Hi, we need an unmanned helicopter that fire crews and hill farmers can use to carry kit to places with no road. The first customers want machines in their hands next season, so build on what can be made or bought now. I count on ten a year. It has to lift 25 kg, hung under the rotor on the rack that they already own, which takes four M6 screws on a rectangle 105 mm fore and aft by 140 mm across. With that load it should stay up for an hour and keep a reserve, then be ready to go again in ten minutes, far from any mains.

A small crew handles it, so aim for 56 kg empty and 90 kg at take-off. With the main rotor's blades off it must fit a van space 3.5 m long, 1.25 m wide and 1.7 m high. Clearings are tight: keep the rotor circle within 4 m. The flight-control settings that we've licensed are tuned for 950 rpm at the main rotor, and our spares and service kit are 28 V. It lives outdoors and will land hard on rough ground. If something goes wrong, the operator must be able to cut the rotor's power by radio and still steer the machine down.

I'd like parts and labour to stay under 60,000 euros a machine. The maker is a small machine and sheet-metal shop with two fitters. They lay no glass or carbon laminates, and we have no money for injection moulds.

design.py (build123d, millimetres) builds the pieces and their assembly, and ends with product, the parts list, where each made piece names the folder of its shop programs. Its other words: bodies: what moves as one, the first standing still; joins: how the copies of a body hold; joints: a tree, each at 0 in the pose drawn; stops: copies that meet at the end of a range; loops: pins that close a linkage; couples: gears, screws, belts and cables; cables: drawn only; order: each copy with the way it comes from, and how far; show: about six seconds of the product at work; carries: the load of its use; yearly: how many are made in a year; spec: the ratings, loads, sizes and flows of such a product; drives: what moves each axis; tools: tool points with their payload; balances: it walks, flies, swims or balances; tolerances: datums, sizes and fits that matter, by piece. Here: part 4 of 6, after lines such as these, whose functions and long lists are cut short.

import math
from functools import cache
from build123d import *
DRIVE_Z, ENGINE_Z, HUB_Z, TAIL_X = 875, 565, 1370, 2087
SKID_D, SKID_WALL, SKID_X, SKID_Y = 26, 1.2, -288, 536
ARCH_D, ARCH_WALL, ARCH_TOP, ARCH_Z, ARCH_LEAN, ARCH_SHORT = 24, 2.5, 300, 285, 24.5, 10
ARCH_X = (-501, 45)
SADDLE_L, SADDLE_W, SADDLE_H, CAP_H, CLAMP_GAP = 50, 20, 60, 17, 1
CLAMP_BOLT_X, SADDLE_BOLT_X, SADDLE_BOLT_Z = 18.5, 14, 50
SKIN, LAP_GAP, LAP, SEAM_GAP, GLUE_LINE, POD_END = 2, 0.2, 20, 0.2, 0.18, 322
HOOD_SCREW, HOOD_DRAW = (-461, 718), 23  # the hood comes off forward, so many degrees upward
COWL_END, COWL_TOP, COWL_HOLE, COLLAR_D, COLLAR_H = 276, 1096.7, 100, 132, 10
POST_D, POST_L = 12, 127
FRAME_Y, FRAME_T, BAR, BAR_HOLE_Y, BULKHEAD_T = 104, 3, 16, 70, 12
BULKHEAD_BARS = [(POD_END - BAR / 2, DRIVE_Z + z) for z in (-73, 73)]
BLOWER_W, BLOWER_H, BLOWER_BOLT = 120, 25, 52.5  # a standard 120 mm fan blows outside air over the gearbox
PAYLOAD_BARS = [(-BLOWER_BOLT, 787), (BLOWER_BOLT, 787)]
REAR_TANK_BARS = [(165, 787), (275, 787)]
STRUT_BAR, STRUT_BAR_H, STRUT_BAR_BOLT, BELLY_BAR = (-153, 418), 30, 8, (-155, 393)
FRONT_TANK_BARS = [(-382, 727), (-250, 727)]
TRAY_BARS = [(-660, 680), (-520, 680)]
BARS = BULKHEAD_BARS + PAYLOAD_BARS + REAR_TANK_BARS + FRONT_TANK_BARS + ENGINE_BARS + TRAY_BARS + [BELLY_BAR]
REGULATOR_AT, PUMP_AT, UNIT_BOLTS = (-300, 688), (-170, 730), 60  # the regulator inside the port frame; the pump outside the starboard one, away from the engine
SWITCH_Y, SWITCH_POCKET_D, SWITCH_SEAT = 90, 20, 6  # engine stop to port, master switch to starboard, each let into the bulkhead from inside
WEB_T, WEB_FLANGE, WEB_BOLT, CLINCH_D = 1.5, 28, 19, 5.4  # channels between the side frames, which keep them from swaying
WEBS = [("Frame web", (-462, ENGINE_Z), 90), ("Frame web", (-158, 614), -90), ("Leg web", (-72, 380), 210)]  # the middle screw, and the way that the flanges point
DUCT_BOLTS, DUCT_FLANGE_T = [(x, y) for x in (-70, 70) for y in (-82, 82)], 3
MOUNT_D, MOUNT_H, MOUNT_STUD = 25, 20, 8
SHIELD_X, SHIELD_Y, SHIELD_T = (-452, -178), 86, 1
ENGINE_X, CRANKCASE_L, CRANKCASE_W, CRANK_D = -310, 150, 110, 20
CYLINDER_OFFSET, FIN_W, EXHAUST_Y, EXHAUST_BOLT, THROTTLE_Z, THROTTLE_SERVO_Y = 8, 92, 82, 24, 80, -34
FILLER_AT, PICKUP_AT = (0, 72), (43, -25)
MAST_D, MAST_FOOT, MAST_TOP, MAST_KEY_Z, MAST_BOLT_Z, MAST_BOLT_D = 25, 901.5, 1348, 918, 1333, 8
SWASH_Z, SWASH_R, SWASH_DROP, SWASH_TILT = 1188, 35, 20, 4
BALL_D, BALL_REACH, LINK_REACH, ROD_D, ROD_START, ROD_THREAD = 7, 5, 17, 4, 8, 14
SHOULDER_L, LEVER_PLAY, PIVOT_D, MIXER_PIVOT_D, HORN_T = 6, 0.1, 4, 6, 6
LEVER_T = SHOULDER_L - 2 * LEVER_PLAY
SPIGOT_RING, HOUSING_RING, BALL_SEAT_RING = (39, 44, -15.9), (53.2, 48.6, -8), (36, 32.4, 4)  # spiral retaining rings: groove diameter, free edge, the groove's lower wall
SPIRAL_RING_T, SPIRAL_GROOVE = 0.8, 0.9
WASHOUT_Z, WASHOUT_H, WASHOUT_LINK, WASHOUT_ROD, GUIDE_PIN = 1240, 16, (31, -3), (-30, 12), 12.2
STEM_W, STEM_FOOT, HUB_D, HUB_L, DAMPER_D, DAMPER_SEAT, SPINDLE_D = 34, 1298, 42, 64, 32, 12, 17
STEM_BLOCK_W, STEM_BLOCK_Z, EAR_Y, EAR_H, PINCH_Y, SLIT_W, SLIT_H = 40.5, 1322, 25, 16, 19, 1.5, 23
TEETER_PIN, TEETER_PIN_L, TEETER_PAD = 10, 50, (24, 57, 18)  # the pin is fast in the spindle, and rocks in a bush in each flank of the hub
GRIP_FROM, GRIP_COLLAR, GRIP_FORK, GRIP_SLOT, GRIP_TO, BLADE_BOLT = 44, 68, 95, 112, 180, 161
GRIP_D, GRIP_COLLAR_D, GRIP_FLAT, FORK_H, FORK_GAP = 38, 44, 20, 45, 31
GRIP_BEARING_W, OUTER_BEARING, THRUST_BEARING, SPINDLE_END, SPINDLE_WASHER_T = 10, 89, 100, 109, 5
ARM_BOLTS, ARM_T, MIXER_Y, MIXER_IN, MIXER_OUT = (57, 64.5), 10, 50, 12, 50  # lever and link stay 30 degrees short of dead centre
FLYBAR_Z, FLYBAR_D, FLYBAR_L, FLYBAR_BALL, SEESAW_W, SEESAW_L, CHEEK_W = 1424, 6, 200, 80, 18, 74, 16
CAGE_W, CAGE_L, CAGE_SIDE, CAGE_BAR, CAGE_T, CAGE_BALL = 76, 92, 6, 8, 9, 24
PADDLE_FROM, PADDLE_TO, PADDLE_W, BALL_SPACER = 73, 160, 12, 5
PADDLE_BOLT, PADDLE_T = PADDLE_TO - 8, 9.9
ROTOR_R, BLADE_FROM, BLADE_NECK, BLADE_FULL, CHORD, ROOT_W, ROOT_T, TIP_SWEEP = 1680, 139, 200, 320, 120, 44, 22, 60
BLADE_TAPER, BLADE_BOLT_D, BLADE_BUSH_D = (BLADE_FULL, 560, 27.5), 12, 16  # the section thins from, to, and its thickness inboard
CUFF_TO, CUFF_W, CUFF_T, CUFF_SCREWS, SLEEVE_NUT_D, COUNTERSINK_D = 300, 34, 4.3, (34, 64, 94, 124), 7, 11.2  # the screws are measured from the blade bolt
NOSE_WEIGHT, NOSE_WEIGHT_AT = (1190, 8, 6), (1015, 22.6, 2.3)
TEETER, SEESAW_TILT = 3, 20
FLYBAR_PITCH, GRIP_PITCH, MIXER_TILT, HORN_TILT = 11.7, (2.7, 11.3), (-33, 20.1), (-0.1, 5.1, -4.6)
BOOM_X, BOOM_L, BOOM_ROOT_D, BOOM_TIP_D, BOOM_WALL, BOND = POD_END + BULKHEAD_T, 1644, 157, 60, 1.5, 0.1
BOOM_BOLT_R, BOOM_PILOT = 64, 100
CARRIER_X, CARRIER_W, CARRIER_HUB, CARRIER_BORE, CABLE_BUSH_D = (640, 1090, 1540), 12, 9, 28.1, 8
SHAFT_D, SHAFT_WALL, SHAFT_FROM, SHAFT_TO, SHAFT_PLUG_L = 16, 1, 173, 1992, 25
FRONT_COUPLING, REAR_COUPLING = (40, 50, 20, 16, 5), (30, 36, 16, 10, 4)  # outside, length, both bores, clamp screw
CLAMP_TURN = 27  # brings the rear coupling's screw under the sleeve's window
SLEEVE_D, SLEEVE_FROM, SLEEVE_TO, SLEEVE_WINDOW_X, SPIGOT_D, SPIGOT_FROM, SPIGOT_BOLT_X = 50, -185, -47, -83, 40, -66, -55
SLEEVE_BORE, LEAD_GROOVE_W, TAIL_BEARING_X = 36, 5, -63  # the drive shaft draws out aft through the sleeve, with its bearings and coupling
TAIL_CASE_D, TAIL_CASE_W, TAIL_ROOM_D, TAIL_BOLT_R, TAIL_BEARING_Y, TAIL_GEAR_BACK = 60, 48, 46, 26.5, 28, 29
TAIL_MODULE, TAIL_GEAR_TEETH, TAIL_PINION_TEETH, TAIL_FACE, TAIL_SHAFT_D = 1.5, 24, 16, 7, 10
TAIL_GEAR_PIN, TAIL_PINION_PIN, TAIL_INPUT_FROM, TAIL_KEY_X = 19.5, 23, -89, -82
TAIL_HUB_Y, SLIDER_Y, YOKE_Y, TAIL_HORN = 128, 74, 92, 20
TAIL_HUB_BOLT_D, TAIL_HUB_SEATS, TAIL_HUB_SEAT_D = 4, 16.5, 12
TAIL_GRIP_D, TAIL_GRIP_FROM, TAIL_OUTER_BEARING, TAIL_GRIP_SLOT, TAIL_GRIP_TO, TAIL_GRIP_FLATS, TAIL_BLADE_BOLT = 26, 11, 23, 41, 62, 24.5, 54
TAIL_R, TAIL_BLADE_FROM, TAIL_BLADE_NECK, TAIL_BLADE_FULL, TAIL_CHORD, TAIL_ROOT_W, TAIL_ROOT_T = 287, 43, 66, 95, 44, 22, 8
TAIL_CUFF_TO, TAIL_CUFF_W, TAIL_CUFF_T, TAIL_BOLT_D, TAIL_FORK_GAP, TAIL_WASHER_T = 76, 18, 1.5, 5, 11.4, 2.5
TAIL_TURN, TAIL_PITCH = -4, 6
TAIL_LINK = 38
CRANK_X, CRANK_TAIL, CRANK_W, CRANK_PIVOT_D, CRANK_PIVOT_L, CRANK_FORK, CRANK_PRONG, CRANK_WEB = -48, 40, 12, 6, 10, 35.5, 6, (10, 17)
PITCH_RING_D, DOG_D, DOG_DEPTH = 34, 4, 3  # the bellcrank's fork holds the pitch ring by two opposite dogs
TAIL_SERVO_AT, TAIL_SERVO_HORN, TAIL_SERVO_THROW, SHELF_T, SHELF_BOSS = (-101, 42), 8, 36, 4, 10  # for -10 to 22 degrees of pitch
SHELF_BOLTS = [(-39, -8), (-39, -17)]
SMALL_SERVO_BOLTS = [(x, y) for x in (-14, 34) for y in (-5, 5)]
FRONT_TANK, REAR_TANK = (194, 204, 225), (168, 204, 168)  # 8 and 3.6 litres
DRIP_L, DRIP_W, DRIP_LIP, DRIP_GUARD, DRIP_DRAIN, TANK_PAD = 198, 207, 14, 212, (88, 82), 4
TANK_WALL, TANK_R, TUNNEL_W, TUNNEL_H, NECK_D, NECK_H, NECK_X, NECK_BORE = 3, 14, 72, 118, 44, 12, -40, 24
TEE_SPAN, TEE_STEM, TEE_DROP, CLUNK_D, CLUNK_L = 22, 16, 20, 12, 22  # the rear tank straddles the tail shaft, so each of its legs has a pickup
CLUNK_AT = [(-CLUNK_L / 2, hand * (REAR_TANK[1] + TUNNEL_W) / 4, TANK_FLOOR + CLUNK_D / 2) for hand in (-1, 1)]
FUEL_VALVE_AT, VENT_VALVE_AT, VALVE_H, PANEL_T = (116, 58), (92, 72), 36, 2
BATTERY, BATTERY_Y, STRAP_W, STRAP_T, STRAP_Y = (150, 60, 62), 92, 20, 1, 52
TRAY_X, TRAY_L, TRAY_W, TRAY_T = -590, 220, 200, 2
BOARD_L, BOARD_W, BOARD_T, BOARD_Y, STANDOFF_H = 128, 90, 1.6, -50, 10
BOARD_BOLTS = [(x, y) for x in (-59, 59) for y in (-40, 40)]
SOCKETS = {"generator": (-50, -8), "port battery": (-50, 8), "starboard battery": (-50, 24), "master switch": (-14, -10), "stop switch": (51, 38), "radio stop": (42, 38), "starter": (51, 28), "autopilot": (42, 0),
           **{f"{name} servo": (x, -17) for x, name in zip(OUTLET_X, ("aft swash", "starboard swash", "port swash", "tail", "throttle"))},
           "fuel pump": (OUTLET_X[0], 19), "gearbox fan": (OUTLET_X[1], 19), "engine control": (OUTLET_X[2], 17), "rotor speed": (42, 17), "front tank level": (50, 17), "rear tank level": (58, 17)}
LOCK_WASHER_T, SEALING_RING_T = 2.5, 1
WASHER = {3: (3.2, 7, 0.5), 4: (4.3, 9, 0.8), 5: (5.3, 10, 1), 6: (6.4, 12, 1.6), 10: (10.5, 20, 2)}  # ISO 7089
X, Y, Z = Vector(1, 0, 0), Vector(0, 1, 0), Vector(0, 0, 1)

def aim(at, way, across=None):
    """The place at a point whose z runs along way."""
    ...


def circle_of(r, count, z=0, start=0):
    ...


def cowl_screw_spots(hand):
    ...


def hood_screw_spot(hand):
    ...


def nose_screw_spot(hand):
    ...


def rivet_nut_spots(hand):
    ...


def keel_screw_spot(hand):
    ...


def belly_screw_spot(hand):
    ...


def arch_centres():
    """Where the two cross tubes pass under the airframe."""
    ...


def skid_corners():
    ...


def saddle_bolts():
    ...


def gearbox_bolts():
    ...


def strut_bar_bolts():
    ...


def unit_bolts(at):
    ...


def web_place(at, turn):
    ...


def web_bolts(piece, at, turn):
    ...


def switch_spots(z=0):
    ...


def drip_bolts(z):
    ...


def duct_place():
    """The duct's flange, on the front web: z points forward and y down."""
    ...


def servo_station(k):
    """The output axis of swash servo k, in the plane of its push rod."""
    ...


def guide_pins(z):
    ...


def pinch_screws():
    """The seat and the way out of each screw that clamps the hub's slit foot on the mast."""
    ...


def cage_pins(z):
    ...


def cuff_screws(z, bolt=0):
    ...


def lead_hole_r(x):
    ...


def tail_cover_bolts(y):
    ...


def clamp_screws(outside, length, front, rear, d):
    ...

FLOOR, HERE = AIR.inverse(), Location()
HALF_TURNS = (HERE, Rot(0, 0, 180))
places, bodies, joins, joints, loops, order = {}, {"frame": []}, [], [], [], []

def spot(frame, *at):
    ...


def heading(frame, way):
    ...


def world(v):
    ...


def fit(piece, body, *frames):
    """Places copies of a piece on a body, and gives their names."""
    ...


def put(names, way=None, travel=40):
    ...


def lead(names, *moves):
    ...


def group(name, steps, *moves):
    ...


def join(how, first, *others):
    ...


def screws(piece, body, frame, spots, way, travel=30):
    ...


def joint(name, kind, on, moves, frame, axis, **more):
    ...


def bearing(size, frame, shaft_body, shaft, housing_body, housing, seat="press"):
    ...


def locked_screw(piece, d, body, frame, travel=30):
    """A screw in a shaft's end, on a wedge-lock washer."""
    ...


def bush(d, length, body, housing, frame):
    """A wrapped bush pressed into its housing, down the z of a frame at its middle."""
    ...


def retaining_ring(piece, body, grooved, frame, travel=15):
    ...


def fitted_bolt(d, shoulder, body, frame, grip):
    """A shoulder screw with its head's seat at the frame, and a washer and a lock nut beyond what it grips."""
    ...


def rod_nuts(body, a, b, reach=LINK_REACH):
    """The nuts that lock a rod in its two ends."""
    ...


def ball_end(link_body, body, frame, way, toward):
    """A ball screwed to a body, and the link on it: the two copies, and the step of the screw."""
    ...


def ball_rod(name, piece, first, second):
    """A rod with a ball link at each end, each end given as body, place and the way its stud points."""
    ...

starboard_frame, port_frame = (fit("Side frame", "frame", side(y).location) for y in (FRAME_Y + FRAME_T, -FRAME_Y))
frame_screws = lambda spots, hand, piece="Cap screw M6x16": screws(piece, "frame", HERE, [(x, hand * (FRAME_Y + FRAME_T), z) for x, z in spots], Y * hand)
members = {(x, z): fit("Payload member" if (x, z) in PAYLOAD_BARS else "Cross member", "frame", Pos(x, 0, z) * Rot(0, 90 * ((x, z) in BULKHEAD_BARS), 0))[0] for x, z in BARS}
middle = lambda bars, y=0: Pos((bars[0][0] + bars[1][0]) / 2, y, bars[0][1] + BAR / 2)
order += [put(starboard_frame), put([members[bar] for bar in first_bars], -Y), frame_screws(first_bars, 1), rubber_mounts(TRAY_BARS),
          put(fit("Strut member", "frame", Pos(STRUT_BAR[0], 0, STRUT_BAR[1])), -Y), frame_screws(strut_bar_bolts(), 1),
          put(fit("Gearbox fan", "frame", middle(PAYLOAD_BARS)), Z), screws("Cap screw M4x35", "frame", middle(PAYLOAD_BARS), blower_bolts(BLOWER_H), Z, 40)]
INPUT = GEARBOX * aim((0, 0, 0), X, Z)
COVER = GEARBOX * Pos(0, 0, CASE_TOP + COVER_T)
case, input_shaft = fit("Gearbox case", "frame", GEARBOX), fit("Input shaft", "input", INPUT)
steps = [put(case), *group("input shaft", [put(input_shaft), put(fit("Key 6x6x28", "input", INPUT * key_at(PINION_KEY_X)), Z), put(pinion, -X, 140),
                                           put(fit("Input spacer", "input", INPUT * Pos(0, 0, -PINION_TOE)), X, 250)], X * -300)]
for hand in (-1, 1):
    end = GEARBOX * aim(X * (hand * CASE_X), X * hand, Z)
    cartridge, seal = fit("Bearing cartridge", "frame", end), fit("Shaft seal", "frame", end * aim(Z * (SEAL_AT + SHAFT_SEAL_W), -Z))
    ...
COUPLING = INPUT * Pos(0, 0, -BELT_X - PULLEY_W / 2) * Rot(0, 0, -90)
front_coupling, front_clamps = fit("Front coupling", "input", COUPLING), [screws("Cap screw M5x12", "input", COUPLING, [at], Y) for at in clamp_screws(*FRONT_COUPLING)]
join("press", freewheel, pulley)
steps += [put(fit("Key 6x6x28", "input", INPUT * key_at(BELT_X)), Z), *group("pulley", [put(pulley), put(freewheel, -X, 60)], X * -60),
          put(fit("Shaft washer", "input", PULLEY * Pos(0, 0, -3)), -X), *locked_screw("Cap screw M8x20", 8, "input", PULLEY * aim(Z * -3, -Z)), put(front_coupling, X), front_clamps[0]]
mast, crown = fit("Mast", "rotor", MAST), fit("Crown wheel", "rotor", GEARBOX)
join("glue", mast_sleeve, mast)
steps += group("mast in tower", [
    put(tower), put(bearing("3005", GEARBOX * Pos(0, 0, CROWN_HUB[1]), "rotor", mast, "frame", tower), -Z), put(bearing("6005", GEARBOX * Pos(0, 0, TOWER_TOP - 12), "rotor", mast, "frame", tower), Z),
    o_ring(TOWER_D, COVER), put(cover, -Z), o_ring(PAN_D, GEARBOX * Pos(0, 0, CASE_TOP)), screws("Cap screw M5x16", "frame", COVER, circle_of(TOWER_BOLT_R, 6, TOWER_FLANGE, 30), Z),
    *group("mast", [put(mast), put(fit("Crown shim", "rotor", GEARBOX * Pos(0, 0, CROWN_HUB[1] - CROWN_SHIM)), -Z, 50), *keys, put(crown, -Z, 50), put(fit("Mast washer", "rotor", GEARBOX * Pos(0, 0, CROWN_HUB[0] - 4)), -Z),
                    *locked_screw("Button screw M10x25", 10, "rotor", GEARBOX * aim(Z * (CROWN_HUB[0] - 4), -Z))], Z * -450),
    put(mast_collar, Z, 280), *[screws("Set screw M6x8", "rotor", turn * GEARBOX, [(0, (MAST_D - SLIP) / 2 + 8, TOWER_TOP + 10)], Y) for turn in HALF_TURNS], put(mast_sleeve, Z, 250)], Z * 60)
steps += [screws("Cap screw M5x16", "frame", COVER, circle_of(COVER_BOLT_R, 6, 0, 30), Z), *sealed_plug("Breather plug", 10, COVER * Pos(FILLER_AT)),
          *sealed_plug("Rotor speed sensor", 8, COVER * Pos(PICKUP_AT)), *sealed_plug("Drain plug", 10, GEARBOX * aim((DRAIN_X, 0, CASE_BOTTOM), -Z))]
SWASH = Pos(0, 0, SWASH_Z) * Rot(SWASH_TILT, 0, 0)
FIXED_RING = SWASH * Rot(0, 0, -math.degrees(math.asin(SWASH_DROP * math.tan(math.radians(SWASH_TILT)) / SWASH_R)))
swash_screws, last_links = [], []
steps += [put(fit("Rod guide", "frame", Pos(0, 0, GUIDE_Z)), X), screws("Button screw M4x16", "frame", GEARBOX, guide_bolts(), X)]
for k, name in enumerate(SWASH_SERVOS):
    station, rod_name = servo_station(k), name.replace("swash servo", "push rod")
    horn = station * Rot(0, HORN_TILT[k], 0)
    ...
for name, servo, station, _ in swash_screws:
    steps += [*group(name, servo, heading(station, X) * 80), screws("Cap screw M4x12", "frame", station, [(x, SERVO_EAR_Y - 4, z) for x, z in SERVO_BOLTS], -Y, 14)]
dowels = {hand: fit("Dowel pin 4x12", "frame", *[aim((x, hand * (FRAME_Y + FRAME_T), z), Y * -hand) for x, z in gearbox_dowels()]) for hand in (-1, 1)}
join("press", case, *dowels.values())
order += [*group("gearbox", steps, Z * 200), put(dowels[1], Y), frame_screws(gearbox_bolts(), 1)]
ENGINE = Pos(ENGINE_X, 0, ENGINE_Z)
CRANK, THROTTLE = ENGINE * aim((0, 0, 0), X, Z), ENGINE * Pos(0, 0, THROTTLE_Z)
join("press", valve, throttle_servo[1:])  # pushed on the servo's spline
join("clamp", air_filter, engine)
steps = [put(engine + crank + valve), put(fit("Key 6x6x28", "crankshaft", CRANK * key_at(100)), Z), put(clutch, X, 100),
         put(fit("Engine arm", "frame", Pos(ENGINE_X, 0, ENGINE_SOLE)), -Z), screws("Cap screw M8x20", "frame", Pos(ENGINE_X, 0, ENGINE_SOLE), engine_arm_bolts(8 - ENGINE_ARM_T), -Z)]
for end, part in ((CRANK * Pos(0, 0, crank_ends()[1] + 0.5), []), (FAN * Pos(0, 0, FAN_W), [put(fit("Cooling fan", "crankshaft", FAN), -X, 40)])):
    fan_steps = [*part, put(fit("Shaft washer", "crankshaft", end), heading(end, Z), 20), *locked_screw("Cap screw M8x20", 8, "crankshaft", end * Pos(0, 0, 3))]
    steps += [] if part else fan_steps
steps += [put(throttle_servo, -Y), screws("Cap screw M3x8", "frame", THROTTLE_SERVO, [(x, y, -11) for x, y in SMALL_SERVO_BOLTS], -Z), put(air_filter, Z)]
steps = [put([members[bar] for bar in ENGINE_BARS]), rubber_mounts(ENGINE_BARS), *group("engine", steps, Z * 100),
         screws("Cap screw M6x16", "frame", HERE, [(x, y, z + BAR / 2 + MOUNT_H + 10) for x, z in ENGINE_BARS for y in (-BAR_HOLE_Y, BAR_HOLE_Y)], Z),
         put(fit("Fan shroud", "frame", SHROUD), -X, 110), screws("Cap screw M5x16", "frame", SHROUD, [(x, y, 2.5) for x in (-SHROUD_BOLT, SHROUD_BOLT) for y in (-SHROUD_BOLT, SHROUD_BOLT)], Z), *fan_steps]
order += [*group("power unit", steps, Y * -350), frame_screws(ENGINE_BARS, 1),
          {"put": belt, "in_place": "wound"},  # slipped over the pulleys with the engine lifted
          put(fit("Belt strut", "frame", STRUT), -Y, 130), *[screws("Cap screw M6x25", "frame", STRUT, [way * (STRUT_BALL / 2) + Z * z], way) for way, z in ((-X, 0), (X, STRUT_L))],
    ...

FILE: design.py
# Cross webs, port frame, pump and regulator, air duct, landing gear
for k, (piece, at, turn) in enumerate(WEBS):
    place, bolts = web_place(at, turn), web_bolts(piece, at, turn)
    web = fit(piece, "frame", place)
    nuts = [screws("Clinch nut M4", "frame", HERE, [(x, hand * (FRAME_Y - WEB_T), z) for x, z in bolts], Y * -hand, 10) for hand in (-1, 1)]
    if not k:
        nuts.append(screws("Clinch nut M4", "frame", place, [(x, y, WEB_T) for x, y in DUCT_BOLTS], Z, 10))
    join("crimp", web, *[step["put"] for step in nuts])
    order += [*group(f"web {k + 1}", [put(web), *nuts], heading(place, Z) * -40), frame_screws(bolts, 1, "Button screw M4x10")]
air_duct, air_scoop = fit("Air duct", "frame", duct_place()), fit("Air scoop", "frame", duct_place())
join("glue", air_scoop, air_duct)
order += [put(fit("Fuel pump", "frame", aim((PUMP_AT[0], FRAME_Y + FRAME_T, PUMP_AT[1]), Y, X)), Y), screws("Cap screw M4x12", "frame", HERE, [(x, FRAME_Y, z) for x, z in unit_bolts(PUMP_AT)], -Y, 20),
          *group("port frame", [put(port_frame), put(fit("Generator regulator", "frame", aim((REGULATOR_AT[0], -FRAME_Y, REGULATOR_AT[1]), Y, X)), Y),
                                frame_screws(unit_bolts(REGULATOR_AT), -1, "Cap screw M4x12")], Y * -150),
          put(dowels[-1], -Y), frame_screws(BARS + gearbox_bolts() + strut_bar_bolts(), -1), frame_screws([at for web in WEBS for at in web_bolts(*web)], -1, "Button screw M4x10"),
          put(air_duct, -X, 200), screws("Button screw M4x10", "frame", web_place(*WEBS[0][1:]), [(x, y, -DUCT_FLANGE_T) for x, y in DUCT_BOLTS], -Z, 15), put(air_scoop, -X)]
SKIDS = [FLOOR * Pos(SKID_X, y, SKID_D / 2) for y in (-SKID_Y, SKID_Y)]
skids, arches = fit("Skid", "frame", *SKIDS), fit("Cross tube", "frame", *[FLOOR * Pos(x, 0, ARCH_Z) * turn for x, turn in zip(ARCH_X, HALF_TURNS)])
join("weld", skids, arches)  # TIG
knee, toe = skid_corners()[2:]
CLAMPS = [Pos(c + Y * (hand * (FRAME_Y - SADDLE_W / 2))) for c in arch_centres() for hand in (-1, 1)]
saddles, caps = fit("Gear saddle", "frame", *CLAMPS), fit("Gear cap", "frame", *CLAMPS)
plugs = [fit("Skid plug", "frame", *[skid * turn * aim(toe, toe - knee) for skid in SKIDS]) for turn in HALF_TURNS]
joins += [[plug, skid, "glue"] for pair in plugs for plug, skid in zip(pair, skids)]
for k, arch in enumerate(arches):
    join("clamp", [arch], saddles[2 * k:2 * k + 2], caps[2 * k:2 * k + 2])
order += [put(saddles, -Z), *[frame_screws(saddle_bolts(), hand, "Button screw M6x16") for hand in (-1, 1)],
          *group("landing gear", [put(arches), put(skids[:1], -Y - Z), put(skids[1:], Y - Z),
                                  *[put(pair, heading(FLOOR * turn, toe - knee)) for pair, turn in zip(plugs, HALF_TURNS)]], Z * -60),
          put(caps, -Z), screws("Cap screw M5x20", "frame", HERE, [spot(clamp, x, 0, 6 - CAP_H) for clamp in CLAMPS for x in (-CLAMP_BOLT_X, CLAMP_BOLT_X)], -Z)]

# Boom with its shaft
along_boom = lambda x: INPUT * Pos(0, 0, x)
BULKHEAD, TAIL = aim((POD_END, 0, DRIVE_Z), X, Y), Pos(TAIL_X, 0, DRIVE_Z)
halves = fit("Boom half", "frame", *[Pos(BOOM_X, 0, DRIVE_Z) * Rot(angle, 0, 0) for angle in (90, -90)])
sleeve, root_ring = fit("Tail sleeve", "frame", along_boom(TAIL_X)), fit("Boom root ring", "frame", BULKHEAD * Pos(0, 0, BULKHEAD_T))
COUPLING = along_boom(TAIL_X + TAIL_INPUT_FROM - 22) * Rot(0, 0, CLAMP_TURN)
drive_shaft, rear_coupling = fit("Tail drive shaft", "input", along_boom(SHAFT_FROM)), fit("Rear coupling", "input", COUPLING)
rear_clamps = [screws("Cap screw M4x10", "input", COUPLING, [at], Y) for at in clamp_screws(*REAR_COUPLING)]
join("weld", halves[:1], halves[1:])  # TIG, dressed flush
join("glue", sleeve + root_ring, halves)
join("clamp", front_coupling, input_shaft, drive_shaft)
shaft_plugs = fit("Shaft plug", "input", along_boom(SHAFT_FROM), along_boom(SHAFT_TO - SHAFT_PLUG_L))
join("glue", shaft_plugs, drive_shaft)
steps = [put(drive_shaft), put(shaft_plugs[:1], -X), put(shaft_plugs[1:], X)]
carriers = []
for piece, x in zip(("Front carrier", "Middle carrier", "Rear carrier"), CARRIER_X):
    carrier, grommet = fit(piece, "frame", along_boom(x)), fit("Cable grommet", "frame", along_boom(x - 2) * Pos(-lead_hole_r(x), 0, 0))
    join("glue", carrier, halves)
    join("press", grommet, carrier)
    steps.append(put(bearing("16287", along_boom(x + 1), "input", drive_shaft, "frame", carrier, None), X, SHAFT_TO + 20 - x))
    carriers[:0] = group(piece.lower(), [put(carrier), put(fit("O-ring 28", "frame", along_boom(x + CARRIER_HUB / 2)), X), put(grommet, X)], X * (BOOM_X - 40 - x))
order += [*group("bulkhead", [put(fit("Rear bulkhead", "frame", BULKHEAD)), *[put(fit(piece, "frame", BULKHEAD * Pos(at)), -X) for piece, at in zip(("Stop switch", "Master switch"), switch_spots(SWITCH_SEAT))],
                              screws("Switch nut", "frame", BULKHEAD, switch_spots(BULKHEAD_T), Z)], X * 60),
          screws("Cap screw M6x25", "frame", HERE, [(BOOM_X, y, z) for _, z in BULKHEAD_BARS for y in (-BAR_HOLE_Y, BAR_HOLE_Y)], X),
          *group("boom", [put(halves[:1]), put(halves[1:], Y, 100), put(sleeve, -X, BOOM_L + 100), *carriers, put(root_ring, -X, 60)], X * 200),
          *[screws("Cap screw M6x25", "frame", BULKHEAD, [at], -Z, 45) for at in circle_of(BOOM_BOLT_R, 6)],
          *group("tail drive", [*steps, put(rear_coupling, X), rear_clamps[0]], X * (TAIL_X - SHAFT_FROM)), front_clamps[1]]

# Tail gearbox (packed with grease, between sealed bearings), pitch control and tail rotor
TAIL_ROTOR = TAIL * Rot(0, TAIL_TURN, 0)
on_tail_shaft = lambda y: TAIL_ROTOR * aim(Y * y, Y, X)
TAIL_INPUT = along_boom(TAIL_X) * Rot(0, 0, CLAMP_TURN)
tail_case, tail_input = fit("Tail gearbox case", "frame", TAIL), fit("Tail input shaft", "input", TAIL_INPUT)
tail_gear, tail_pinion = fit("Tail bevel gear", "input", TAIL * aim((0, 0, 0), -X, Z)), fit("Tail bevel pinion", "tail rotor", on_tail_shaft(0))
tail_shaft, tail_hub = fit("Tail rotor shaft", "tail rotor", on_tail_shaft(0)), fit("Tail hub", "tail rotor", TAIL_ROTOR * Pos(0, TAIL_HUB_Y, 0))
gear_pin = fit("Dowel pin 3x16", "input", TAIL * aim((-TAIL_GEAR_PIN, -8, 0), Y))
pinion_pin = fit("Dowel pin 3x16", "tail rotor", TAIL_ROTOR * aim((-8, TAIL_PINION_PIN, 0), X))
join("press", gear_pin, tail_input)
join("press", pinion_pin, tail_shaft)
join("clamp", rear_coupling, drive_shaft, tail_input)
steps = [put(tail_case), lead(tail_gear, X * 13, Y * 60), put(bearing("6900", along_boom(TAIL_X - TAIL_GEAR_BACK - 6), "input", tail_input, "frame", tail_case), -X),
         put(fit("Tail bearing spacer", "frame", along_boom(TAIL_X + TAIL_BEARING_X + 6)), -X), put(bearing("6900", along_boom(TAIL_X + TAIL_BEARING_X), "input", tail_input, "frame", tail_case), -X),
         retaining_ring("Bore circlip 22", "frame", tail_case, TAIL * aim(X * TAIL_BEARING_X, -X)),
         put(tail_input, -X, 70), put(gear_pin, Y), put(fit("Coupling spacer", "input", along_boom(TAIL_X + TAIL_BEARING_X - 12)), -X),
         put(fit("Key 3x3x10", "input", TAIL_INPUT * HALF_TURNS[1] * Pos(TAIL_SHAFT_D / 2 - 1.8, 0, TAIL_KEY_X)), heading(TAIL_INPUT, -X)),
         *group("tail rotor shaft", [put(tail_shaft), put(tail_pinion, -Y, 80), put(pinion_pin, heading(TAIL_ROTOR, X)), put(fit("Tail pinion spacer", "tail rotor", on_tail_shaft(-TAIL_BEARING_Y)), -Y, 60)], Y * 80)]
for hand in (-1, 1):
    face = TAIL * aim(Y * (hand * TAIL_CASE_W / 2), Y * hand, X)
    tail_cover = fit("Tail gearbox cover", "frame", face)
    rings = bearing("6900", face * Pos(0, 0, TAIL_BEARING_Y - TAIL_CASE_W / 2), "tail rotor", tail_shaft, "frame", tail_cover)
    steps += [*group(f"tail cover {hand + 2}", [put(tail_cover), put(rings, Y * -hand)], Y * (130 * hand)), screws("Cap screw M3x10", "frame", TAIL, tail_cover_bolts(hand * (TAIL_CASE_W / 2 + 4)), Y * hand)]
horn_at = Vector(TAIL_HORN, 0).rotate(Axis.Z, TAIL_PITCH)
link_lean = math.asin((TAIL_HORN - horn_at.X) / TAIL_LINK)
slider_y = TAIL_HUB_Y + horn_at.Y - TAIL_LINK * math.cos(link_lean) - YOKE_Y + SLIDER_Y
BELLCRANK = TAIL * Pos(CRANK_X, SLIDER_Y, 0) * Rot(0, 0, math.degrees(math.asin((SLIDER_Y - slider_y) / CRANK_X)))
TAIL_SERVO = TAIL * Pos(*TAIL_SERVO_AT, SHELF_T / 2 + 11)
slider, pitch_ring = fit("Tail pitch slider", "tail slider", on_tail_shaft(slider_y)), fit("Tail pitch ring", "tail pitch ring", TAIL * Pos(0, slider_y, 0))
bellcrank, dogs = fit("Tail bellcrank", "tail bellcrank", BELLCRANK), [BELLCRANK * aim(way * (PITCH_RING_D / 2 - DOG_DEPTH) - X * CRANK_X, way) for way in (Z, -Z)]
tail_servo = fit("Small servo", "frame", TAIL_SERVO) + fit("Small servo horn", "tail servo", TAIL_SERVO * Rot(0, 0, -90))
joint("tail rotor", "hinge", "frame", "tail rotor", on_tail_shaft(TAIL_BEARING_Y + 3), Z)
joint("tail servo", "hinge", "frame", "tail servo", TAIL_SERVO, Z, range=[-TAIL_SERVO_THROW, TAIL_SERVO_THROW])
joint("tail bellcrank", "hinge", "frame", "tail bellcrank", BELLCRANK * Pos(0, 0, (SHELF_T + CRANK_PIVOT_L) / 2), Z)
joint("tail slider", "slide", "tail rotor", "tail slider", on_tail_shaft(slider_y), Z)
joint("tail pitch ring", "hinge", "tail slider", "tail pitch ring", on_tail_shaft(slider_y), Z)
loops.append({"between": ["tail pitch ring", "tail bellcrank"], "type": "ball", "at": world(spot(dogs[0], 0, 0, DOG_DEPTH / 2)), "axis": world(Z)})
rod_steps, horn_screw, crank_screw = ball_rod("tail push rod", "Threaded rod M4x40", ("tail servo", TAIL_SERVO * Pos(0, -TAIL_SERVO_HORN, 0.2 + HORN_T + BALL_REACH), Z),
                                              ("tail bellcrank", BELLCRANK * Pos(0, -CRANK_TAIL, SHELF_T / 2 + CRANK_PIVOT_L - LEVER_PLAY + BALL_REACH), Z))
steps += [*group("tail slider", [put(pitch_ring), put(bearing("6901", on_tail_shaft(slider_y - 3), "tail slider", slider, "tail pitch ring", pitch_ring, "glue"), Y),
                                 retaining_ring("Bore circlip 24", "tail pitch ring", pitch_ring, on_tail_shaft(slider_y + 3)), put(slider, Y),
                                 retaining_ring("Shaft circlip 12", "tail slider", slider, on_tail_shaft(slider_y - 3) * Rot(180, 0, 0))], Y * 80),
          put(tail_hub, Y), *fitted_bolt(TAIL_HUB_BOLT_D, 16, "tail rotor", TAIL_ROTOR * aim((TAIL_HUB_SEATS / 2, TAIL_HUB_Y, 0), X), TAIL_HUB_SEATS)]
tail_blades = []

for name, turn in (("upper", HERE), ("lower", Rot(0, 180, 0))):
    body, link = f"{name} tail grip", f"{name} tail link"
    arm = TAIL_ROTOR * turn
    held = arm * Pos(0, TAIL_HUB_Y, 0)
    pitched, pivot = held * Rot(0, 0, TAIL_PITCH), arm * Pos(TAIL_HORN, slider_y + YOKE_Y - SLIDER_Y, TAIL_GRIP_FROM - LEVER_T - LEVER_PLAY)
    grip, thrust, out = fit("Tail grip", body, pitched), held * Pos(0, 0, TAIL_OUTER_BEARING + 6), heading(arm, Z)
    leaning = pivot * Rot(0, 0, 90 + math.degrees(link_lean))
    pitch_link = fit("Tail pitch link", link, leaning)
    bushes = [bush(PIVOT_D, 4, link, pitch_link, leaning * Pos(x, 0, LEVER_T / 2)) for x in (0, TAIL_LINK)]
    steps += group(body, [put(grip), *[put(bearing("688", held * Pos(0, 0, z), "tail rotor", [], body, grip), out * way, 50) for z, way in ((TAIL_GRIP_FROM, -1), (TAIL_OUTER_BEARING, 1))]], out * 40)
    steps += [put(fit("Tail thrust spacer", body, thrust * Pos(0, 0, -1)), out), put(fit("Thrust bearing F8 race", body, thrust) + fit("Thrust bearing F8 washer", "tail rotor", thrust), out),
              put(fit("Tail grip washer", "tail rotor", thrust * Pos(0, 0, 5)), out), screws("Cap screw M4x10", "tail rotor", thrust, [(0, 0, 5 + TAIL_WASHER_T)], Z, 45),
              *group(link, [put(pitch_link), *bushes], heading(arm, X) * 12), screws("Shoulder screw 4x6", "tail slider", pivot, [(0, 0, -LEVER_PLAY)], Z),
              screws("Shoulder screw 4x6", body, pitched, [(TAIL_HORN, 0, TAIL_GRIP_FROM)], -Z)]
    root, bolt, flank = pitched * aim((0, 0, 0), Y, Z), pitched * aim((0, -TAIL_GRIP_FLATS / 2, TAIL_BLADE_BOLT), -Y), heading(pitched, Y)
    blade, plates = fit("Tail blade", body, root), fit("Tail root plate", body, *[root * Rot(angle, 0, 0) * Pos(0, 0, TAIL_ROOT_T / 2 + BOND) for angle in (0, 180)])
    join("glue", plates, blade)
    tail_blades += [*group(f"{name} tail blade", [put(blade), put(plates[:1], flank), put(plates[1:], -flank)], out * 40), put(fit("Washer M5", body, bolt), -flank, 20),
                    *fitted_bolt(TAIL_BOLT_D, 25, body, bolt * Pos(0, 0, WASHER[5][2]), TAIL_GRIP_FLATS + WASHER[5][2])]
    joint(f"{name} tail pitch", "hinge", "tail rotor", body, held * Pos(0, 0, TAIL_OUTER_BEARING), Z)
    joint(link, "hinge", "tail slider", link, pivot, Z)
    loops.append({"between": [link, body], "at": world(spot(pitched, TAIL_HORN, 0, TAIL_GRIP_FROM - LEVER_T / 2)), "axis": world(out)})
order += [*group("tail unit", steps, X * 60), *[screws("Button screw M4x12", "frame", TAIL, [X * SPIGOT_BOLT_X + way * (SLEEVE_D / 2)], way, 14) for way in (Y, -Y, Z, -Z)], rear_clamps[1],
          *group("tail servo shelf", [put(fit("Tail servo shelf", "frame", TAIL)),
                                      *group("bellcrank", [put(bellcrank), bush(CRANK_PIVOT_D, 8, "tail bellcrank", bellcrank, BELLCRANK * Pos(0, 0, (SHELF_T + CRANK_PIVOT_L) / 2))], Z * 40),
                                      screws("Shoulder screw 6x10", "frame", BELLCRANK, [(0, 0, SHELF_T / 2)], Z)], Y * 4, X * -40, Y * 150),
          screws("Cap screw M4x12", "frame", TAIL, [(x, TAIL_CASE_W / 2 + 4.5, z) for x, z in SHELF_BOLTS], Y),
          *[screws(piece, "tail bellcrank", dog, [(0, 0, z)], Z) for dog in dogs for piece, z in (("Dog screw M6x16", 0), ("Thin nut M6", (CRANK_FORK - PITCH_RING_D) / 2 + DOG_DEPTH + CRANK_PRONG))],
          put(tail_servo, Z, 60), screws("Cap screw M3x8", "frame", TAIL_SERVO, [(x, y, -8) for x, y in SMALL_SERVO_BOLTS], Z), *group("tail push rod", rod_steps, Z * 30), horn_screw(), crank_screw()]

# Batteries, tanks and avionics
DRIP, PANEL = middle(FRONT_TANK_BARS), Pos(0, 0, REAR_TANK_BARS[0][1] - BAR / 2)
TANKS = [DRIP * Pos(0, 0, SHIELD_T + TANK_PAD), middle(REAR_TANK_BARS)]
drip_tray, pads = fit("Drip tray", "frame", DRIP), fit("Tank pad", "frame", *[DRIP * Pos(x, 0, z) for x, _, z in drip_bolts(SHIELD_T)[::2]])
nipple = fit("Drain nipple", "frame", DRIP * aim((*DRIP_DRAIN, SHIELD_T), -Z))
join("glue", drip_tray, pads, nipple)
order += [*group("drip tray", [put(drip_tray), put(pads, Z), put(nipple, -Z)], Z * 260), screws("Button screw M6x16", "frame", DRIP, drip_bolts(SHIELD_T), Z),
          *group("fuel panel", [put(fit("Fuel panel", "frame", PANEL)), put(fit("Fuel valve", "frame", PANEL * Pos(FUEL_VALVE_AT)) + fit("Vent valve", "frame", PANEL * Pos(VENT_VALVE_AT)), Z),
                                screws("Thin nut M10", "frame", PANEL, [(*at, -PANEL_T) for at in (FUEL_VALVE_AT, VENT_VALVE_AT)], -Z)], Z * -60),
          screws("Cap screw M6x10", "frame", PANEL, [(REAR_TANK_BARS[0][0], y, -PANEL_T) for y in (-BAR_HOLE_Y, BAR_HOLE_Y)], -Z)]
for piece, bars, place, way, band, band_ys in (*(("Battery", PAYLOAD_BARS, middle(PAYLOAD_BARS, hand * BATTERY_Y), Y * (100 * hand), "Battery strap", [hand * BATTERY_Y]) for hand in (-1, 1)),
                                               ("Front fuel tank", FRONT_TANK_BARS, TANKS[0], Z * 260, "Front tank strap", [-STRAP_Y, STRAP_Y]),
                                               ("Rear fuel tank", REAR_TANK_BARS, TANKS[1], Z * 260, "Rear tank strap", [-STRAP_Y, STRAP_Y])):
    load, bands = fit(piece, "frame", place), fit(band, "frame", *[middle(bars, at) for at in band_ys])
    join("tie", bands, load, [members[bar] for bar in bars])
    order += [lead(load, way), {"put": bands, "in_place": "tied"}]
NECKS = [place * Pos(NECK_X, 0, size[2] + NECK_H) for place, size in zip(TANKS, (FRONT_TANK, REAR_TANK))]
tank_caps = fit("Tank cap", "frame", *NECKS)
joins += [[cap, f"{end} fuel tank-1", "press"] for cap, end in zip(tank_caps, ("Front", "Rear"))]  # each is spread in the neck by its own screw
TEE = NECKS[1] * Pos(0, 0, -TEE_DROP)
pickup_tee, clunks = fit("Pickup tee", "frame", TEE), fit("Fuel clunk", "frame", *[TANKS[1] * aim(at, X) for at in CLUNK_AT])
join("press", pickup_tee, tank_caps[1:])
join("rests", clunks, ["Rear fuel tank-1"])
order += [*[lead([clunk], Z * (TUNNEL_H + 20), X * NECK_X - Y * y, Z * 60) for clunk, (_, y, _) in zip(clunks, CLUNK_AT)],  # fed through the neck on their hoses
          *group("rear tank cap", [put(tank_caps[1:]), put(pickup_tee, -Z)], Z * 40)]
TRAY = Pos(TRAY_X, 0, TRAY_BARS[0][1] + BAR / 2 + MOUNT_H + TRAY_T)
BOARD = TRAY * Pos(0, BOARD_Y, STANDOFF_H)
AVIONICS = {"Autopilot": ((0, 25), (95, 45, 30)), "Data radio": ((-28, 76), (60, 40, 18)), "Pilot receiver": ((35, 76), (45, 28, 14)),
            "Satellite receiver": ((-88, 15), (40, 40, 16)), "Engine control unit": ((88, 10), (40, 90, 24))}
tray = fit("Avionics tray", "frame", TRAY * Pos(0, 0, -TRAY_T))
units = [fit(piece, "frame", TRAY * Pos(*at))[0] for piece, (at, _) in AVIONICS.items()]
altimeter = fit("Radar altimeter", "frame", aim((-455, FRAME_Y, 364), -Y, X))
BOOM_PLUG = aim((0, -FRAME_Y - FRAME_T, 890), -Y, X)
boom_plug = fit("Boom connector", "frame", BOOM_PLUG)
for base, stuck in ((tray, units), (starboard_frame, altimeter), (port_frame, boom_plug)):
    join("glue", base, stuck)  # foam mounting tape, which can be peeled off
order += [put(tank_caps[:1], Z), put(altimeter, -Y), put(boom_plug, -Y), *group("avionics", [
    put(tray), put(fit("Standoff", "frame", *[BOARD * Pos(x, y, -STANDOFF_H) for x, y in BOARD_BOLTS]), Z), screws("Cap screw M3x6", "frame", BOARD, [(x, y, -STANDOFF_H - TRAY_T) for x, y in BOARD_BOLTS], -Z),
    put(fit("Power board", "frame", BOARD), Z), screws("Cap screw M3x6", "frame", BOARD, [(x, y, BOARD_T) for x, y in BOARD_BOLTS], Z), put(units, Z)], Z * 80),
    screws("Cap screw M6x10", "frame", TRAY, [(x - TRAY_X, y, 0) for x, _ in TRAY_BARS for y in (-BAR_HOLE_Y, BAR_HOLE_Y)], Z)]

# Shells and cowl: with the hood off and the cowl lifted, either half comes off sideways
for name, hand in (("Port", -1), ("Starboard", 1)):
    shell, belly = fit(f"{name} shell", "frame", HERE), fit(f"{name} belly fairing", "frame", HERE)
    post = aim((HOOD_SCREW[0], hand * (FRAME_Y + FRAME_T), HOOD_SCREW[1]), Y * hand)
    anchors = [put(fit("Rivet nut", "frame", aim(at, -out)), -out) for at, out in rivet_nut_spots(hand)]
    join("glue", shell, belly)
    join("crimp", shell, *[step["put"] for step in anchors])
    keel = [at - Z * 2.5 for at in (keel_screw_spot(hand), belly_screw_spot(hand))]
    order += [put(fit("Shell post", "frame", post), Y * hand), screws("Cap screw M6x16", "frame", post, [(0, 0, -FRAME_T)], -Z), put(fit("Shell grommet", "frame", post * Pos(0, 0, POST_L)), Y * hand),
              *[screws(piece, "frame", HERE, [(x, hand * BAR_HOLE_Y, z - BAR / 2)], -Z) for piece, (x, z) in (("Keel buffer", REAR_TANK_BARS[1]), ("Belly buffer", BELLY_BAR))],
              *group(f"{name.lower()} half", [put(shell), put(belly, Y * -hand, 130), *anchors], Y * (300 * hand)),
              put(fit("Keel washer", "frame", *map(Pos, keel)), -Z), screws("Button screw M6x25", "frame", HERE, keel[:1], -Z), screws("Button screw M6x30", "frame", HERE, keel[1:], -Z)]
cowl, cowl_collar = fit("Mast cowl", "frame", HERE), fit("Cowl collar", "frame", Pos(0, 0, COWL_TOP))
join("glue", cowl, cowl_collar)
order += [*group("cowl", [put(cowl), put(cowl_collar, Z)], Z * 420),
          *[screws("Button screw M4x10", "frame", HERE, [at + out * (LAP_GAP + SKIN)], out) for hand in (-1, 1) for at, out in cowl_screw_spots(hand)]]

# Swashplate and washout
turning_ring, fixed_ring = fit("Turning swash ring", "turning swash ring", SWASH), fit("Fixed swash ring", "fixed swash ring", FIXED_RING)
swash_ball = fit("Swash ball", "swash ball", Pos(0, 0, SWASH_Z)) + fit("Swash ball seat", "turning swash ring", SWASH)
join("glue", swash_ball[1:], turning_ring)
joint("swash lift", "slide", "rotor", "swash ball", Pos(0, 0, SWASH_Z), Z)
joint("swash tilt", "ball", "swash ball", "turning swash ring", Pos(0, 0, SWASH_Z), Z)
joint("swash bearing", "hinge", "turning swash ring", "fixed swash ring", SWASH * Pos(0, 0, -11.5), Z)
joint("washout", "slide", "rotor", "washout base", Pos(0, 0, WASHOUT_Z), Z)
swash_bearing = bearing("6808", SWASH * Pos(0, 0, -15), "turning swash ring", turning_ring, "fixed swash ring", fixed_ring, "glue")
steps = [put(fixed_ring), put(swash_bearing, heading(SWASH, Z)), retaining_ring("Spiral ring 52", "fixed swash ring", fixed_ring, SWASH * Pos(0, 0, HOUSING_RING[2]))]
order += [*group("swashplate", [put(turning_ring), put(swash_ball, heading(SWASH, Z)), retaining_ring("Spiral ring 35", "turning swash ring", turning_ring, SWASH * Pos(0, 0, BALL_SEAT_RING[2])),
                                *group("fixed ring", steps, heading(SWASH, Z) * -40),
                                retaining_ring("Spiral ring 40", "turning swash ring", turning_ring, SWASH * aim(Z * (SPIGOT_RING[2] + SPIRAL_GROOVE), -Z))], Z * 200)]
order += [*last_links, *(ring_screw() for *_, ring_screw in swash_screws)]
steps, link_screws, washout_balls = [put(fit("Washout base", "washout base", Pos(0, 0, WASHOUT_Z)))], [], []
for name, turn in zip(("starboard", "port"), HALF_TURNS):
    arm, link, out = f"{name} washout arm", f"{name} washout link", heading(turn, Y)
    pivot = turn * Pos(0, STEM_W / 2 + 1, WASHOUT_Z)
    knuckle, ball = spot(turn, WASHOUT_LINK[0], 0, WASHOUT_Z + WASHOUT_LINK[1]), SWASH * turn * Pos(SWASH_R, 0, 0)
    up = (knuckle - ball.position).normalized()
    pair, ball_screw = ball_end(link, "turning swash ring", ball, X, knuckle)
    lever = fit("Washout arm", arm, pivot * Pos(0, LEVER_PLAY, 0))
    bushes = [bush(PIVOT_D, 4, arm, lever, pivot * aim((x, SHOULDER_L / 2, z), Y)) for x, z in ((0, 0), WASHOUT_LINK)]
    steps += [*group(arm, [put(lever), *bushes], out * 40), screws("Shoulder screw 4x6", "washout base", pivot, [(0, 0, 0)], Y)]
    link_screws += [*group(link, [put(fit("Threaded rod M4x45", link, aim(ball.position + up * (ROD_START + 23), up))), *rod_nuts(link, ball.position, knuckle, 5),
                                  put(fit("Washout knuckle", link, aim(knuckle, out, up)), up), put(pair, -up)], heading(turn, X) * 40),
                    screws("Shoulder screw 4x6", link, pivot, [(WASHOUT_LINK[0], 0, WASHOUT_LINK[1])], Y), ball_screw()]
    joint(arm, "hinge", "washout base", arm, pivot, Y)
    joint(link, "hinge", arm, link, pivot * Pos(WASHOUT_LINK[0], 0, WASHOUT_LINK[1]), Y)
    loops.append({"between": [link, "turning swash ring"], "type": "ball", "at": world(ball.position), "axis": world(heading(turn, X))})
    washout_balls.append((arm, pivot * Pos(WASHOUT_ROD[0], LEVER_PLAY + LEVER_T + BALL_REACH, WASHOUT_ROD[1]), Y))
order += [*group("washout", steps, Z * 140), *link_screws]

# Rotor head
HUB = Pos(0, 0, HUB_Z)
SPINDLE, SEESAW = HUB * Rot(0, TEETER, 0), Pos(0, 0, FLYBAR_Z) * Rot(-SEESAW_TILT, 0, 0)
FLYBAR = SEESAW * Rot(0, FLYBAR_PITCH, 0)
hub, spindle = fit("Rotor hub", "rotor", HUB), fit("Spindle", "spindle", SPINDLE * aim((0, 0, 0), X, -Z))
teeter_pin, guides = fit("Teeter pin", "spindle", HUB * aim(Y * (-TEETER_PIN_L / 2), Y)), fit("Washout guide pin", "rotor", *[Pos(at) for at in guide_pins(STEM_FOOT + 8 - 80)])
seesaw, cage, flybar = fit("Seesaw", "seesaw", SEESAW), fit("Flybar cage", "flybar", FLYBAR), fit("Flybar", "flybar", FLYBAR)
bar_pins = fit("Dowel pin 2x10", "flybar", *[FLYBAR * Pos(at) for at in cage_pins(-5)])
join("press", spindle, teeter_pin)
join("clamp", hub, mast)
join("glue", hub, guides)
join("press", flybar, bar_pins)
joint("teeter", "hinge", "rotor", "spindle", HUB, Y, range=[-4 - TEETER, 4 - TEETER], holds_by=["Head damper-1", "Spindle-1"])
joint("seesaw", "hinge", "rotor", "seesaw", SEESAW, X, range=[0, 2 * SEESAW_TILT], holds_by="load")  # spin holds it level, and parked it lies on a stop
joint("flybar pitch", "hinge", "seesaw", "flybar", FLYBAR, Y)
across = heading(FLYBAR, Y)
steps = [put(hub), put(guides, -Z), *[bush(PIVOT_D, 4, "rotor", hub, aim(Z * FLYBAR_Z + way * (SEESAW_W + SHOULDER_L) / 2, way)) for way in (X, -X)],
         put(spindle, heading(SPINDLE, X), 160), put(teeter_pin, Y, 60), *[bush(TEETER_PIN, 10, "rotor", hub, HUB * aim(way * (TEETER_PIN_L / 2 - 5), way)) for way in (Y, -Y)],
         *[retaining_ring("Bore circlip 12", "rotor", hub, HUB * aim(way * (TEETER_PIN_L / 2 + 2 * LEVER_PLAY), way)) for way in (Y, -Y)],
         *group("flybar", [put(seesaw), *[put(bearing("686", SEESAW * aim(Y * (hand * SEESAW_L / 2), Y * -hand), "flybar", flybar, "seesaw", seesaw), across * hand) for hand in (-1, 1)],
                           put(cage, heading(FLYBAR, Z)), put(flybar, across, 160), put(bar_pins, heading(FLYBAR, Z))], Z * 40)]
linkage, main_blades = [], []
for k, (name, turn) in enumerate(zip(("aft", "fore"), HALF_TURNS)):
    body, mixer = f"{name} grip", f"{name} mixing lever"
    pitched = SPINDLE * turn * Rot(GRIP_PITCH[k], 0, 0)
    at, out, up = (lambda r: pitched * aim(X * r, X, -Z)), heading(pitched, X), heading(pitched, Z)
    lever = pitched * Pos(0, MIXER_Y, 0) * Rot(MIXER_TILT[k], 0, 0)
    grip, mixing_lever, thrust = fit("Blade grip", body, at(0)), fit("Mixing lever", mixer, lever), THRUST_BEARING
    race = fit("Thrust bearing 51103 race", body, at(thrust))
    join("press", race, grip)
    steps += [screws("Shoulder screw 4x6", "seesaw", SEESAW * turn, [(SEESAW_W / 2, 0, 0)], X, 12), put(fit("Flybar fork", "flybar", FLYBAR * turn), heading(FLYBAR * turn, Y)),
              put(fit("Head damper", "rotor", HUB * turn * aim(X * (HUB_L / 2 - DAMPER_SEAT), X)), heading(turn, X), 100), put(fit("Damper spacer", "spindle", at(HUB_L / 2 + 4)), out, 90),
              *group(body, [put(grip), *[put(bearing("3903", at(r), "spindle", [], body, grip), out * way, 100) for r, way in ((GRIP_FROM, -1), (OUTER_BEARING, 1))],
                            put(fit("Pitch arm", body, pitched), heading(pitched, Y)), screws("Cap screw M4x12", body, pitched, [(x, GRIP_FLAT + 6, 0) for x in ARM_BOLTS], Y),
                            *group(mixer, [put(mixing_lever), bush(MIXER_PIVOT_D, 5, mixer, mixing_lever, lever * aim(X * (BALL_REACH + LEVER_T / 2), X))], out * -40),
                            screws("Shoulder screw 6x6", body, lever, [(BALL_REACH + LEVER_T + LEVER_PLAY, 0, 0)], -X)], out * 120),
              put(fit("Thrust spacer", body, at(thrust - 1)), out, 90), put(race + fit("Thrust bearing 51103 balls", body, at(thrust)) + fit("Thrust bearing 51103 washer", "spindle", at(thrust)), out, 90),
              put(fit("Spindle washer", "spindle", at(SPINDLE_END)), out, 90), *locked_screw("Cap screw M10x30", 10, "spindle", at(SPINDLE_END + SPINDLE_WASHER_T), 100)]
    joint(f"{name} blade pitch", "hinge", "spindle", body, at(OUTER_BEARING), Z)
    joint(mixer, "hinge", body, mixer, lever * Pos(BALL_REACH + LEVER_T / 2, 0, 0), X)
    stud = FLYBAR * turn * Pos(PADDLE_W / 2, FLYBAR_BALL, 0)
    linkage.append(screws("Ball spacer", "flybar", stud, [(0, 0, 0)], X))
    for rod, piece, first, second, screw in (
            ("pitch rod", "Pitch rod", ("turning swash ring", SWASH * turn * Pos(0, SWASH_R, 0), Y), (mixer, lever * Pos(0, -MIXER_IN, 0), -X), "Cap screw M3x16"),
            ("mixer link", "Threaded rod M4x35", (mixer, lever * Pos(LEVER_T + 2 * BALL_REACH, MIXER_OUT, 0), X), ("flybar", stud * Pos(BALL_SPACER + BALL_REACH, 0, 0), X), "Cap screw M3x25"),
            ("flybar rod", "Flybar rod", washout_balls[k], ("flybar", FLYBAR * turn * Pos(-CAGE_W / 2 - BALL_REACH, CAGE_BALL, 0), -X), "Cap screw M3x16")):
        rod_steps, lower_screw, upper_screw = ball_rod(f"{name} {rod}", piece, first, second)
        linkage += [*group(f"{name} {rod}", rod_steps, (heading(*first[1:]) + heading(*second[1:])) * 6, heading(*second[1:]) * 25, heading(turn, Y) * 180), lower_screw(), upper_screw(screw)]
    blade, weight = fit("Main blade", body, pitched), fit("Blade nose weight", body, pitched * Pos(NOSE_WEIGHT_AT) * Pos(0, 0, -NOSE_WEIGHT[2] / 2))
    faces = [pitched * Rot(angle, 0, 0) * Pos(BLADE_BOLT, 0, ROOT_T / 2 + BOND) for angle in (0, 180)]
    plates, blade_lid, root_bush = fit("Blade root plate", body, *faces), fit("Blade lid", body, pitched), fit("Blade bush", body, pitched * Pos(BLADE_BOLT, 0, -ROOT_T / 2 - CUFF_T))
    join("glue", blade, plates, weight, blade_lid, root_bush)
    join("glue", root_bush, plates)
    bolt = pitched * Pos(BLADE_BOLT, 0, FORK_H / 2)
    main_blades += [*group(f"{name} blade", [put(blade), put(weight, -up), put(blade_lid, -up), put(root_bush, up), put(plates[:1], up), put(plates[1:], -up),
                                             screws("Sleeve nut M5", body, faces[1], cuff_screws(CUFF_T), Z, 35), screws("Countersunk screw M5x16", body, faces[0], cuff_screws(CUFF_T), Z)], out * 60),
                    put(fit("Blade bolt shim", body, bolt), up), *fitted_bolt(BLADE_BOLT_D, 45, body, bolt * Pos(0, 0, 1), FORK_H + 1)]
    bar = FLYBAR * turn
    main_blades += [put(fit("Flybar paddle", "flybar", bar * Rot(0, 0, 90)), heading(bar, Y), 60),
                    screws("Cap screw M4x30", "flybar", bar, [(0, PADDLE_BOLT, 10)], Z, 40), screws("Lock nut M4", "flybar", bar, [(0, PADDLE_BOLT, -10)], -Z, 20)]
order += [*group("rotor head", steps, Z * 140), *fitted_bolt(MAST_BOLT_D, 40, "rotor", aim((-STEM_BLOCK_W / 2, 0, MAST_BOLT_Z), -X), STEM_BLOCK_W),
          *[screws("Cap screw M6x30", "rotor", HUB, [seat], out, 35) for seat, out in pinch_screws()], *linkage]

# Hood and blades
HOOD_WAY = (-X).rotate(Axis.Y, HOOD_DRAW)
order += [put(fit("Nose hood", "frame", HERE), HOOD_WAY, 600),
          *[screws("Button screw M4x16", "frame", HERE, [hood_screw_spot(hand) + Y * (hand * (LAP_GAP + SKIN + 0.15))], Y * hand) for hand in (-1, 1)],
          *[screws("Button screw M4x10", "frame", HERE, [at + out * (LAP_GAP + SKIN)], out) for at, out in map(nose_screw_spot, (-1, 1))],
          *main_blades, *tail_blades]

# ---------------------------------------------------------------- cables and hoses
def cable(d, *corners, finish="black rubber"):
    """A lead along straight runs, bent at three and a half diameters."""
    p = [Vector(corner) for corner in corners]
    ways = [(b - a).normalized() for a, b in zip(p, p[1:])]
    stations = [(p[0], ways[0])]
    for at, a, b in zip(p[1:], ways, ways[1:]):
        back = 3.5 * d * math.tan(math.radians(a.get_angle(b)) / 2)
        stations += [(at - a * back, a), (at + b * back, b)]
    return {"d": d, "finish": finish, "through": [["frame", world(at), world(way)] for at, way in [*stations, (p[-1], ways[-1])]]}


def plugged(socket, z, y=None):
    """The first corners of a lead from the board: up to z, then across to y."""
    at = spot(BOARD, *SOCKETS[socket], BOARD_T)
    return [at, (at.X, at.Y, z), *([(at.X, y, z)] if y else [])]


def to_autopilot(start, x, y):
    return cable(3, start, (start.X, start.Y, 756), (x, y, 756), (x, y, lid("Autopilot").Z))


LOOM = FRAME_Y + FRAME_T + 4  # the looms run along the outside of the frames; their ties, edge guards and plugs are left out
lid = lambda unit, x=0, y=0: spot(TRAY * Pos(*AVIONICS[unit][0]), x, y, AVIONICS[unit][1][2])
servo_lead = lambda k, out: [spot(servo_station(k), 0, 79 + y, -20) for y in (out, 0)]
barb = lambda k, x, y: spot(NECKS[k], x, y, 6)
pump = lambda x, z=0: Vector(PUMP_AT[0] + x, FRAME_Y + FRAME_T + 27, PUMP_AT[1] + z)
riser = lambda at, y, *zs: [Vector(at[0], at[1] + y, z) for z in zs]
VALVE_Z, HOSE_Z = PANEL.position.Z + VALVE_H, barb(1, 0, 0).Z
cables = [
    cable(5, *plugged("generator", 790), (-424, -91, 790), (-424, -91, 700), (-350, -91, 700), finish="red rubber"),
    cable(3, *plugged("starter", 783), (-430, -84, 783), (-430, -84, 682), (-350, -84, 682)),
    cable(6, (-344, -35, ENGINE_Z + CRANKCASE_W / 2), (-344, -35, 671), (-344, -78, 671)),
    *[cable(5, *plugged(f"{name} battery", 822, hand * LOOM), (-BATTERY[0] / 2, hand * LOOM, 822), finish="red rubber")
      for name, hand in (("port", -1), ("starboard", 1))],
    cable(4, *plugged("aft swash servo", 840, LOOM), (-150, LOOM, 840), (-40, LOOM, 985), *servo_lead(0, 32)),
    cable(4, *plugged("starboard swash servo", 852, -LOOM), (-260, -LOOM, 852), (-150, -LOOM, 985), *servo_lead(1, 60)),

    cable(4, *plugged("port swash servo", 846, -LOOM), (-150, -LOOM, 846), (-60, -LOOM, 950), (72, -LOOM, 950), *servo_lead(2, 39)),
    cable(3, *plugged("tail servo", 838, -LOOM), (-200, -LOOM, 838), spot(BOOM_PLUG, -120, 12, 7), spot(BOOM_PLUG, -56, 12, 7), spot(BOOM_PLUG, -40, 0, 7), spot(BOOM_PLUG, -30, 0, 7)),
    cable(3, *[spot(BOOM_PLUG, x, y, 7) for x, y in ((30, 0), (40, 0), (56, 12), (90, 12), (123, -52))], (123, 0, 838), (BOOM_X + 30, 0, 838),
          *[(x + dx, 0, DRIVE_Z - lead_hole_r(x)) for x in CARRIER_X for dx in (-20, 30)],
          *[spot(TAIL, x, y, -SLEEVE_D / 2 - z) for x, y, z in ((SLEEVE_FROM - 20, 0, 1.65), (SLEEVE_WINDOW_X - 15, 0, 1.65), (SLEEVE_WINDOW_X, 12, 16), (SLEEVE_WINDOW_X, TAIL_SERVO_AT[1], 16), (SLEEVE_WINDOW_X, TAIL_SERVO_AT[1], 0))]),
    cable(3, *plugged("throttle servo", 775), (-440, -62, 775), (-390, -62, 645), spot(THROTTLE, -10, -62, 0)),
    cable(3, *plugged("stop switch", 833, -LOOM), (-190, -LOOM, 833), (-110, -LOOM, 879), (90, -LOOM, 879), (117, -LOOM, 833), (117, -8, 833), (318, -8, 833), (318, -SWITCH_Y, 833), (318, -SWITCH_Y, DRIVE_Z - 6.5)),
    cable(3, *plugged("master switch", 828, -LOOM), (-190, -LOOM, 828), (-110, -LOOM, 874), (87, -LOOM, 874), (114, -LOOM, 828), (114, 8, 828), (318, 8, 828), (318, SWITCH_Y, 828), (318, SWITCH_Y, DRIVE_Z - 6.5)),
    cable(3, *plugged("gearbox fan", 812, LOOM), (-125, LOOM, 812), (-125, 30, 812), (-BLOWER_W / 2, 30, 812)),
    cable(3, *plugged("rotor speed", 834, -LOOM - 6), (-145, -LOOM - 6, 834), (-55, -LOOM - 6, 940), (62, -LOOM - 6, 940), (62, -LOOM - 6, 968), (62, -55, 968), (*PICKUP_AT, 968), spot(COVER, *PICKUP_AT, 18 + SEALING_RING_T)),
    cable(3, *plugged("front tank level", 800), (-422, -20, 800), (-422, -20, 972), barb(0, -40, 0), barb(0, -17, 0)),
    cable(3, *plugged("rear tank level", 830, LOOM), (-190, LOOM, 830), (-110, LOOM, 881), (85, LOOM, 881), (215, LOOM, 930), barb(1, 35, LOOM), barb(1, 35, 0), barb(1, 17, 0)),
    cable(3.5, *plugged("fuel pump", 778, LOOM), (-330, LOOM, 778), pump(-80, 10), pump(-42, 10)),
    cable(4, *plugged("engine control", 756), lid("Engine control unit", -10, -35) + Z * 22, lid("Engine control unit", -10, -35)),
    *[cable(5, lid("Engine control unit", 0, hand * 20), lid("Engine control unit", 0, hand * 20) + Z * 34, (-502, hand * 150, 768), *[spot(ENGINE, hand * CYLINDER_OFFSET, hand * 190, z) for z in (175, 11)])
      for hand in (-1, 1)],
    cable(5, (-482, 0, 722), (-430, 0, 722), (-390, 0, 655), spot(THROTTLE, -22, 0, 10)),
    cable(5, *plugged("autopilot", 766), lid("Autopilot", 32, -5) + Z * 26, lid("Autopilot", 32, -5)),
    cable(3, *plugged("radio stop", 772), lid("Pilot receiver", -14) + Z * 48, lid("Pilot receiver", -14)),
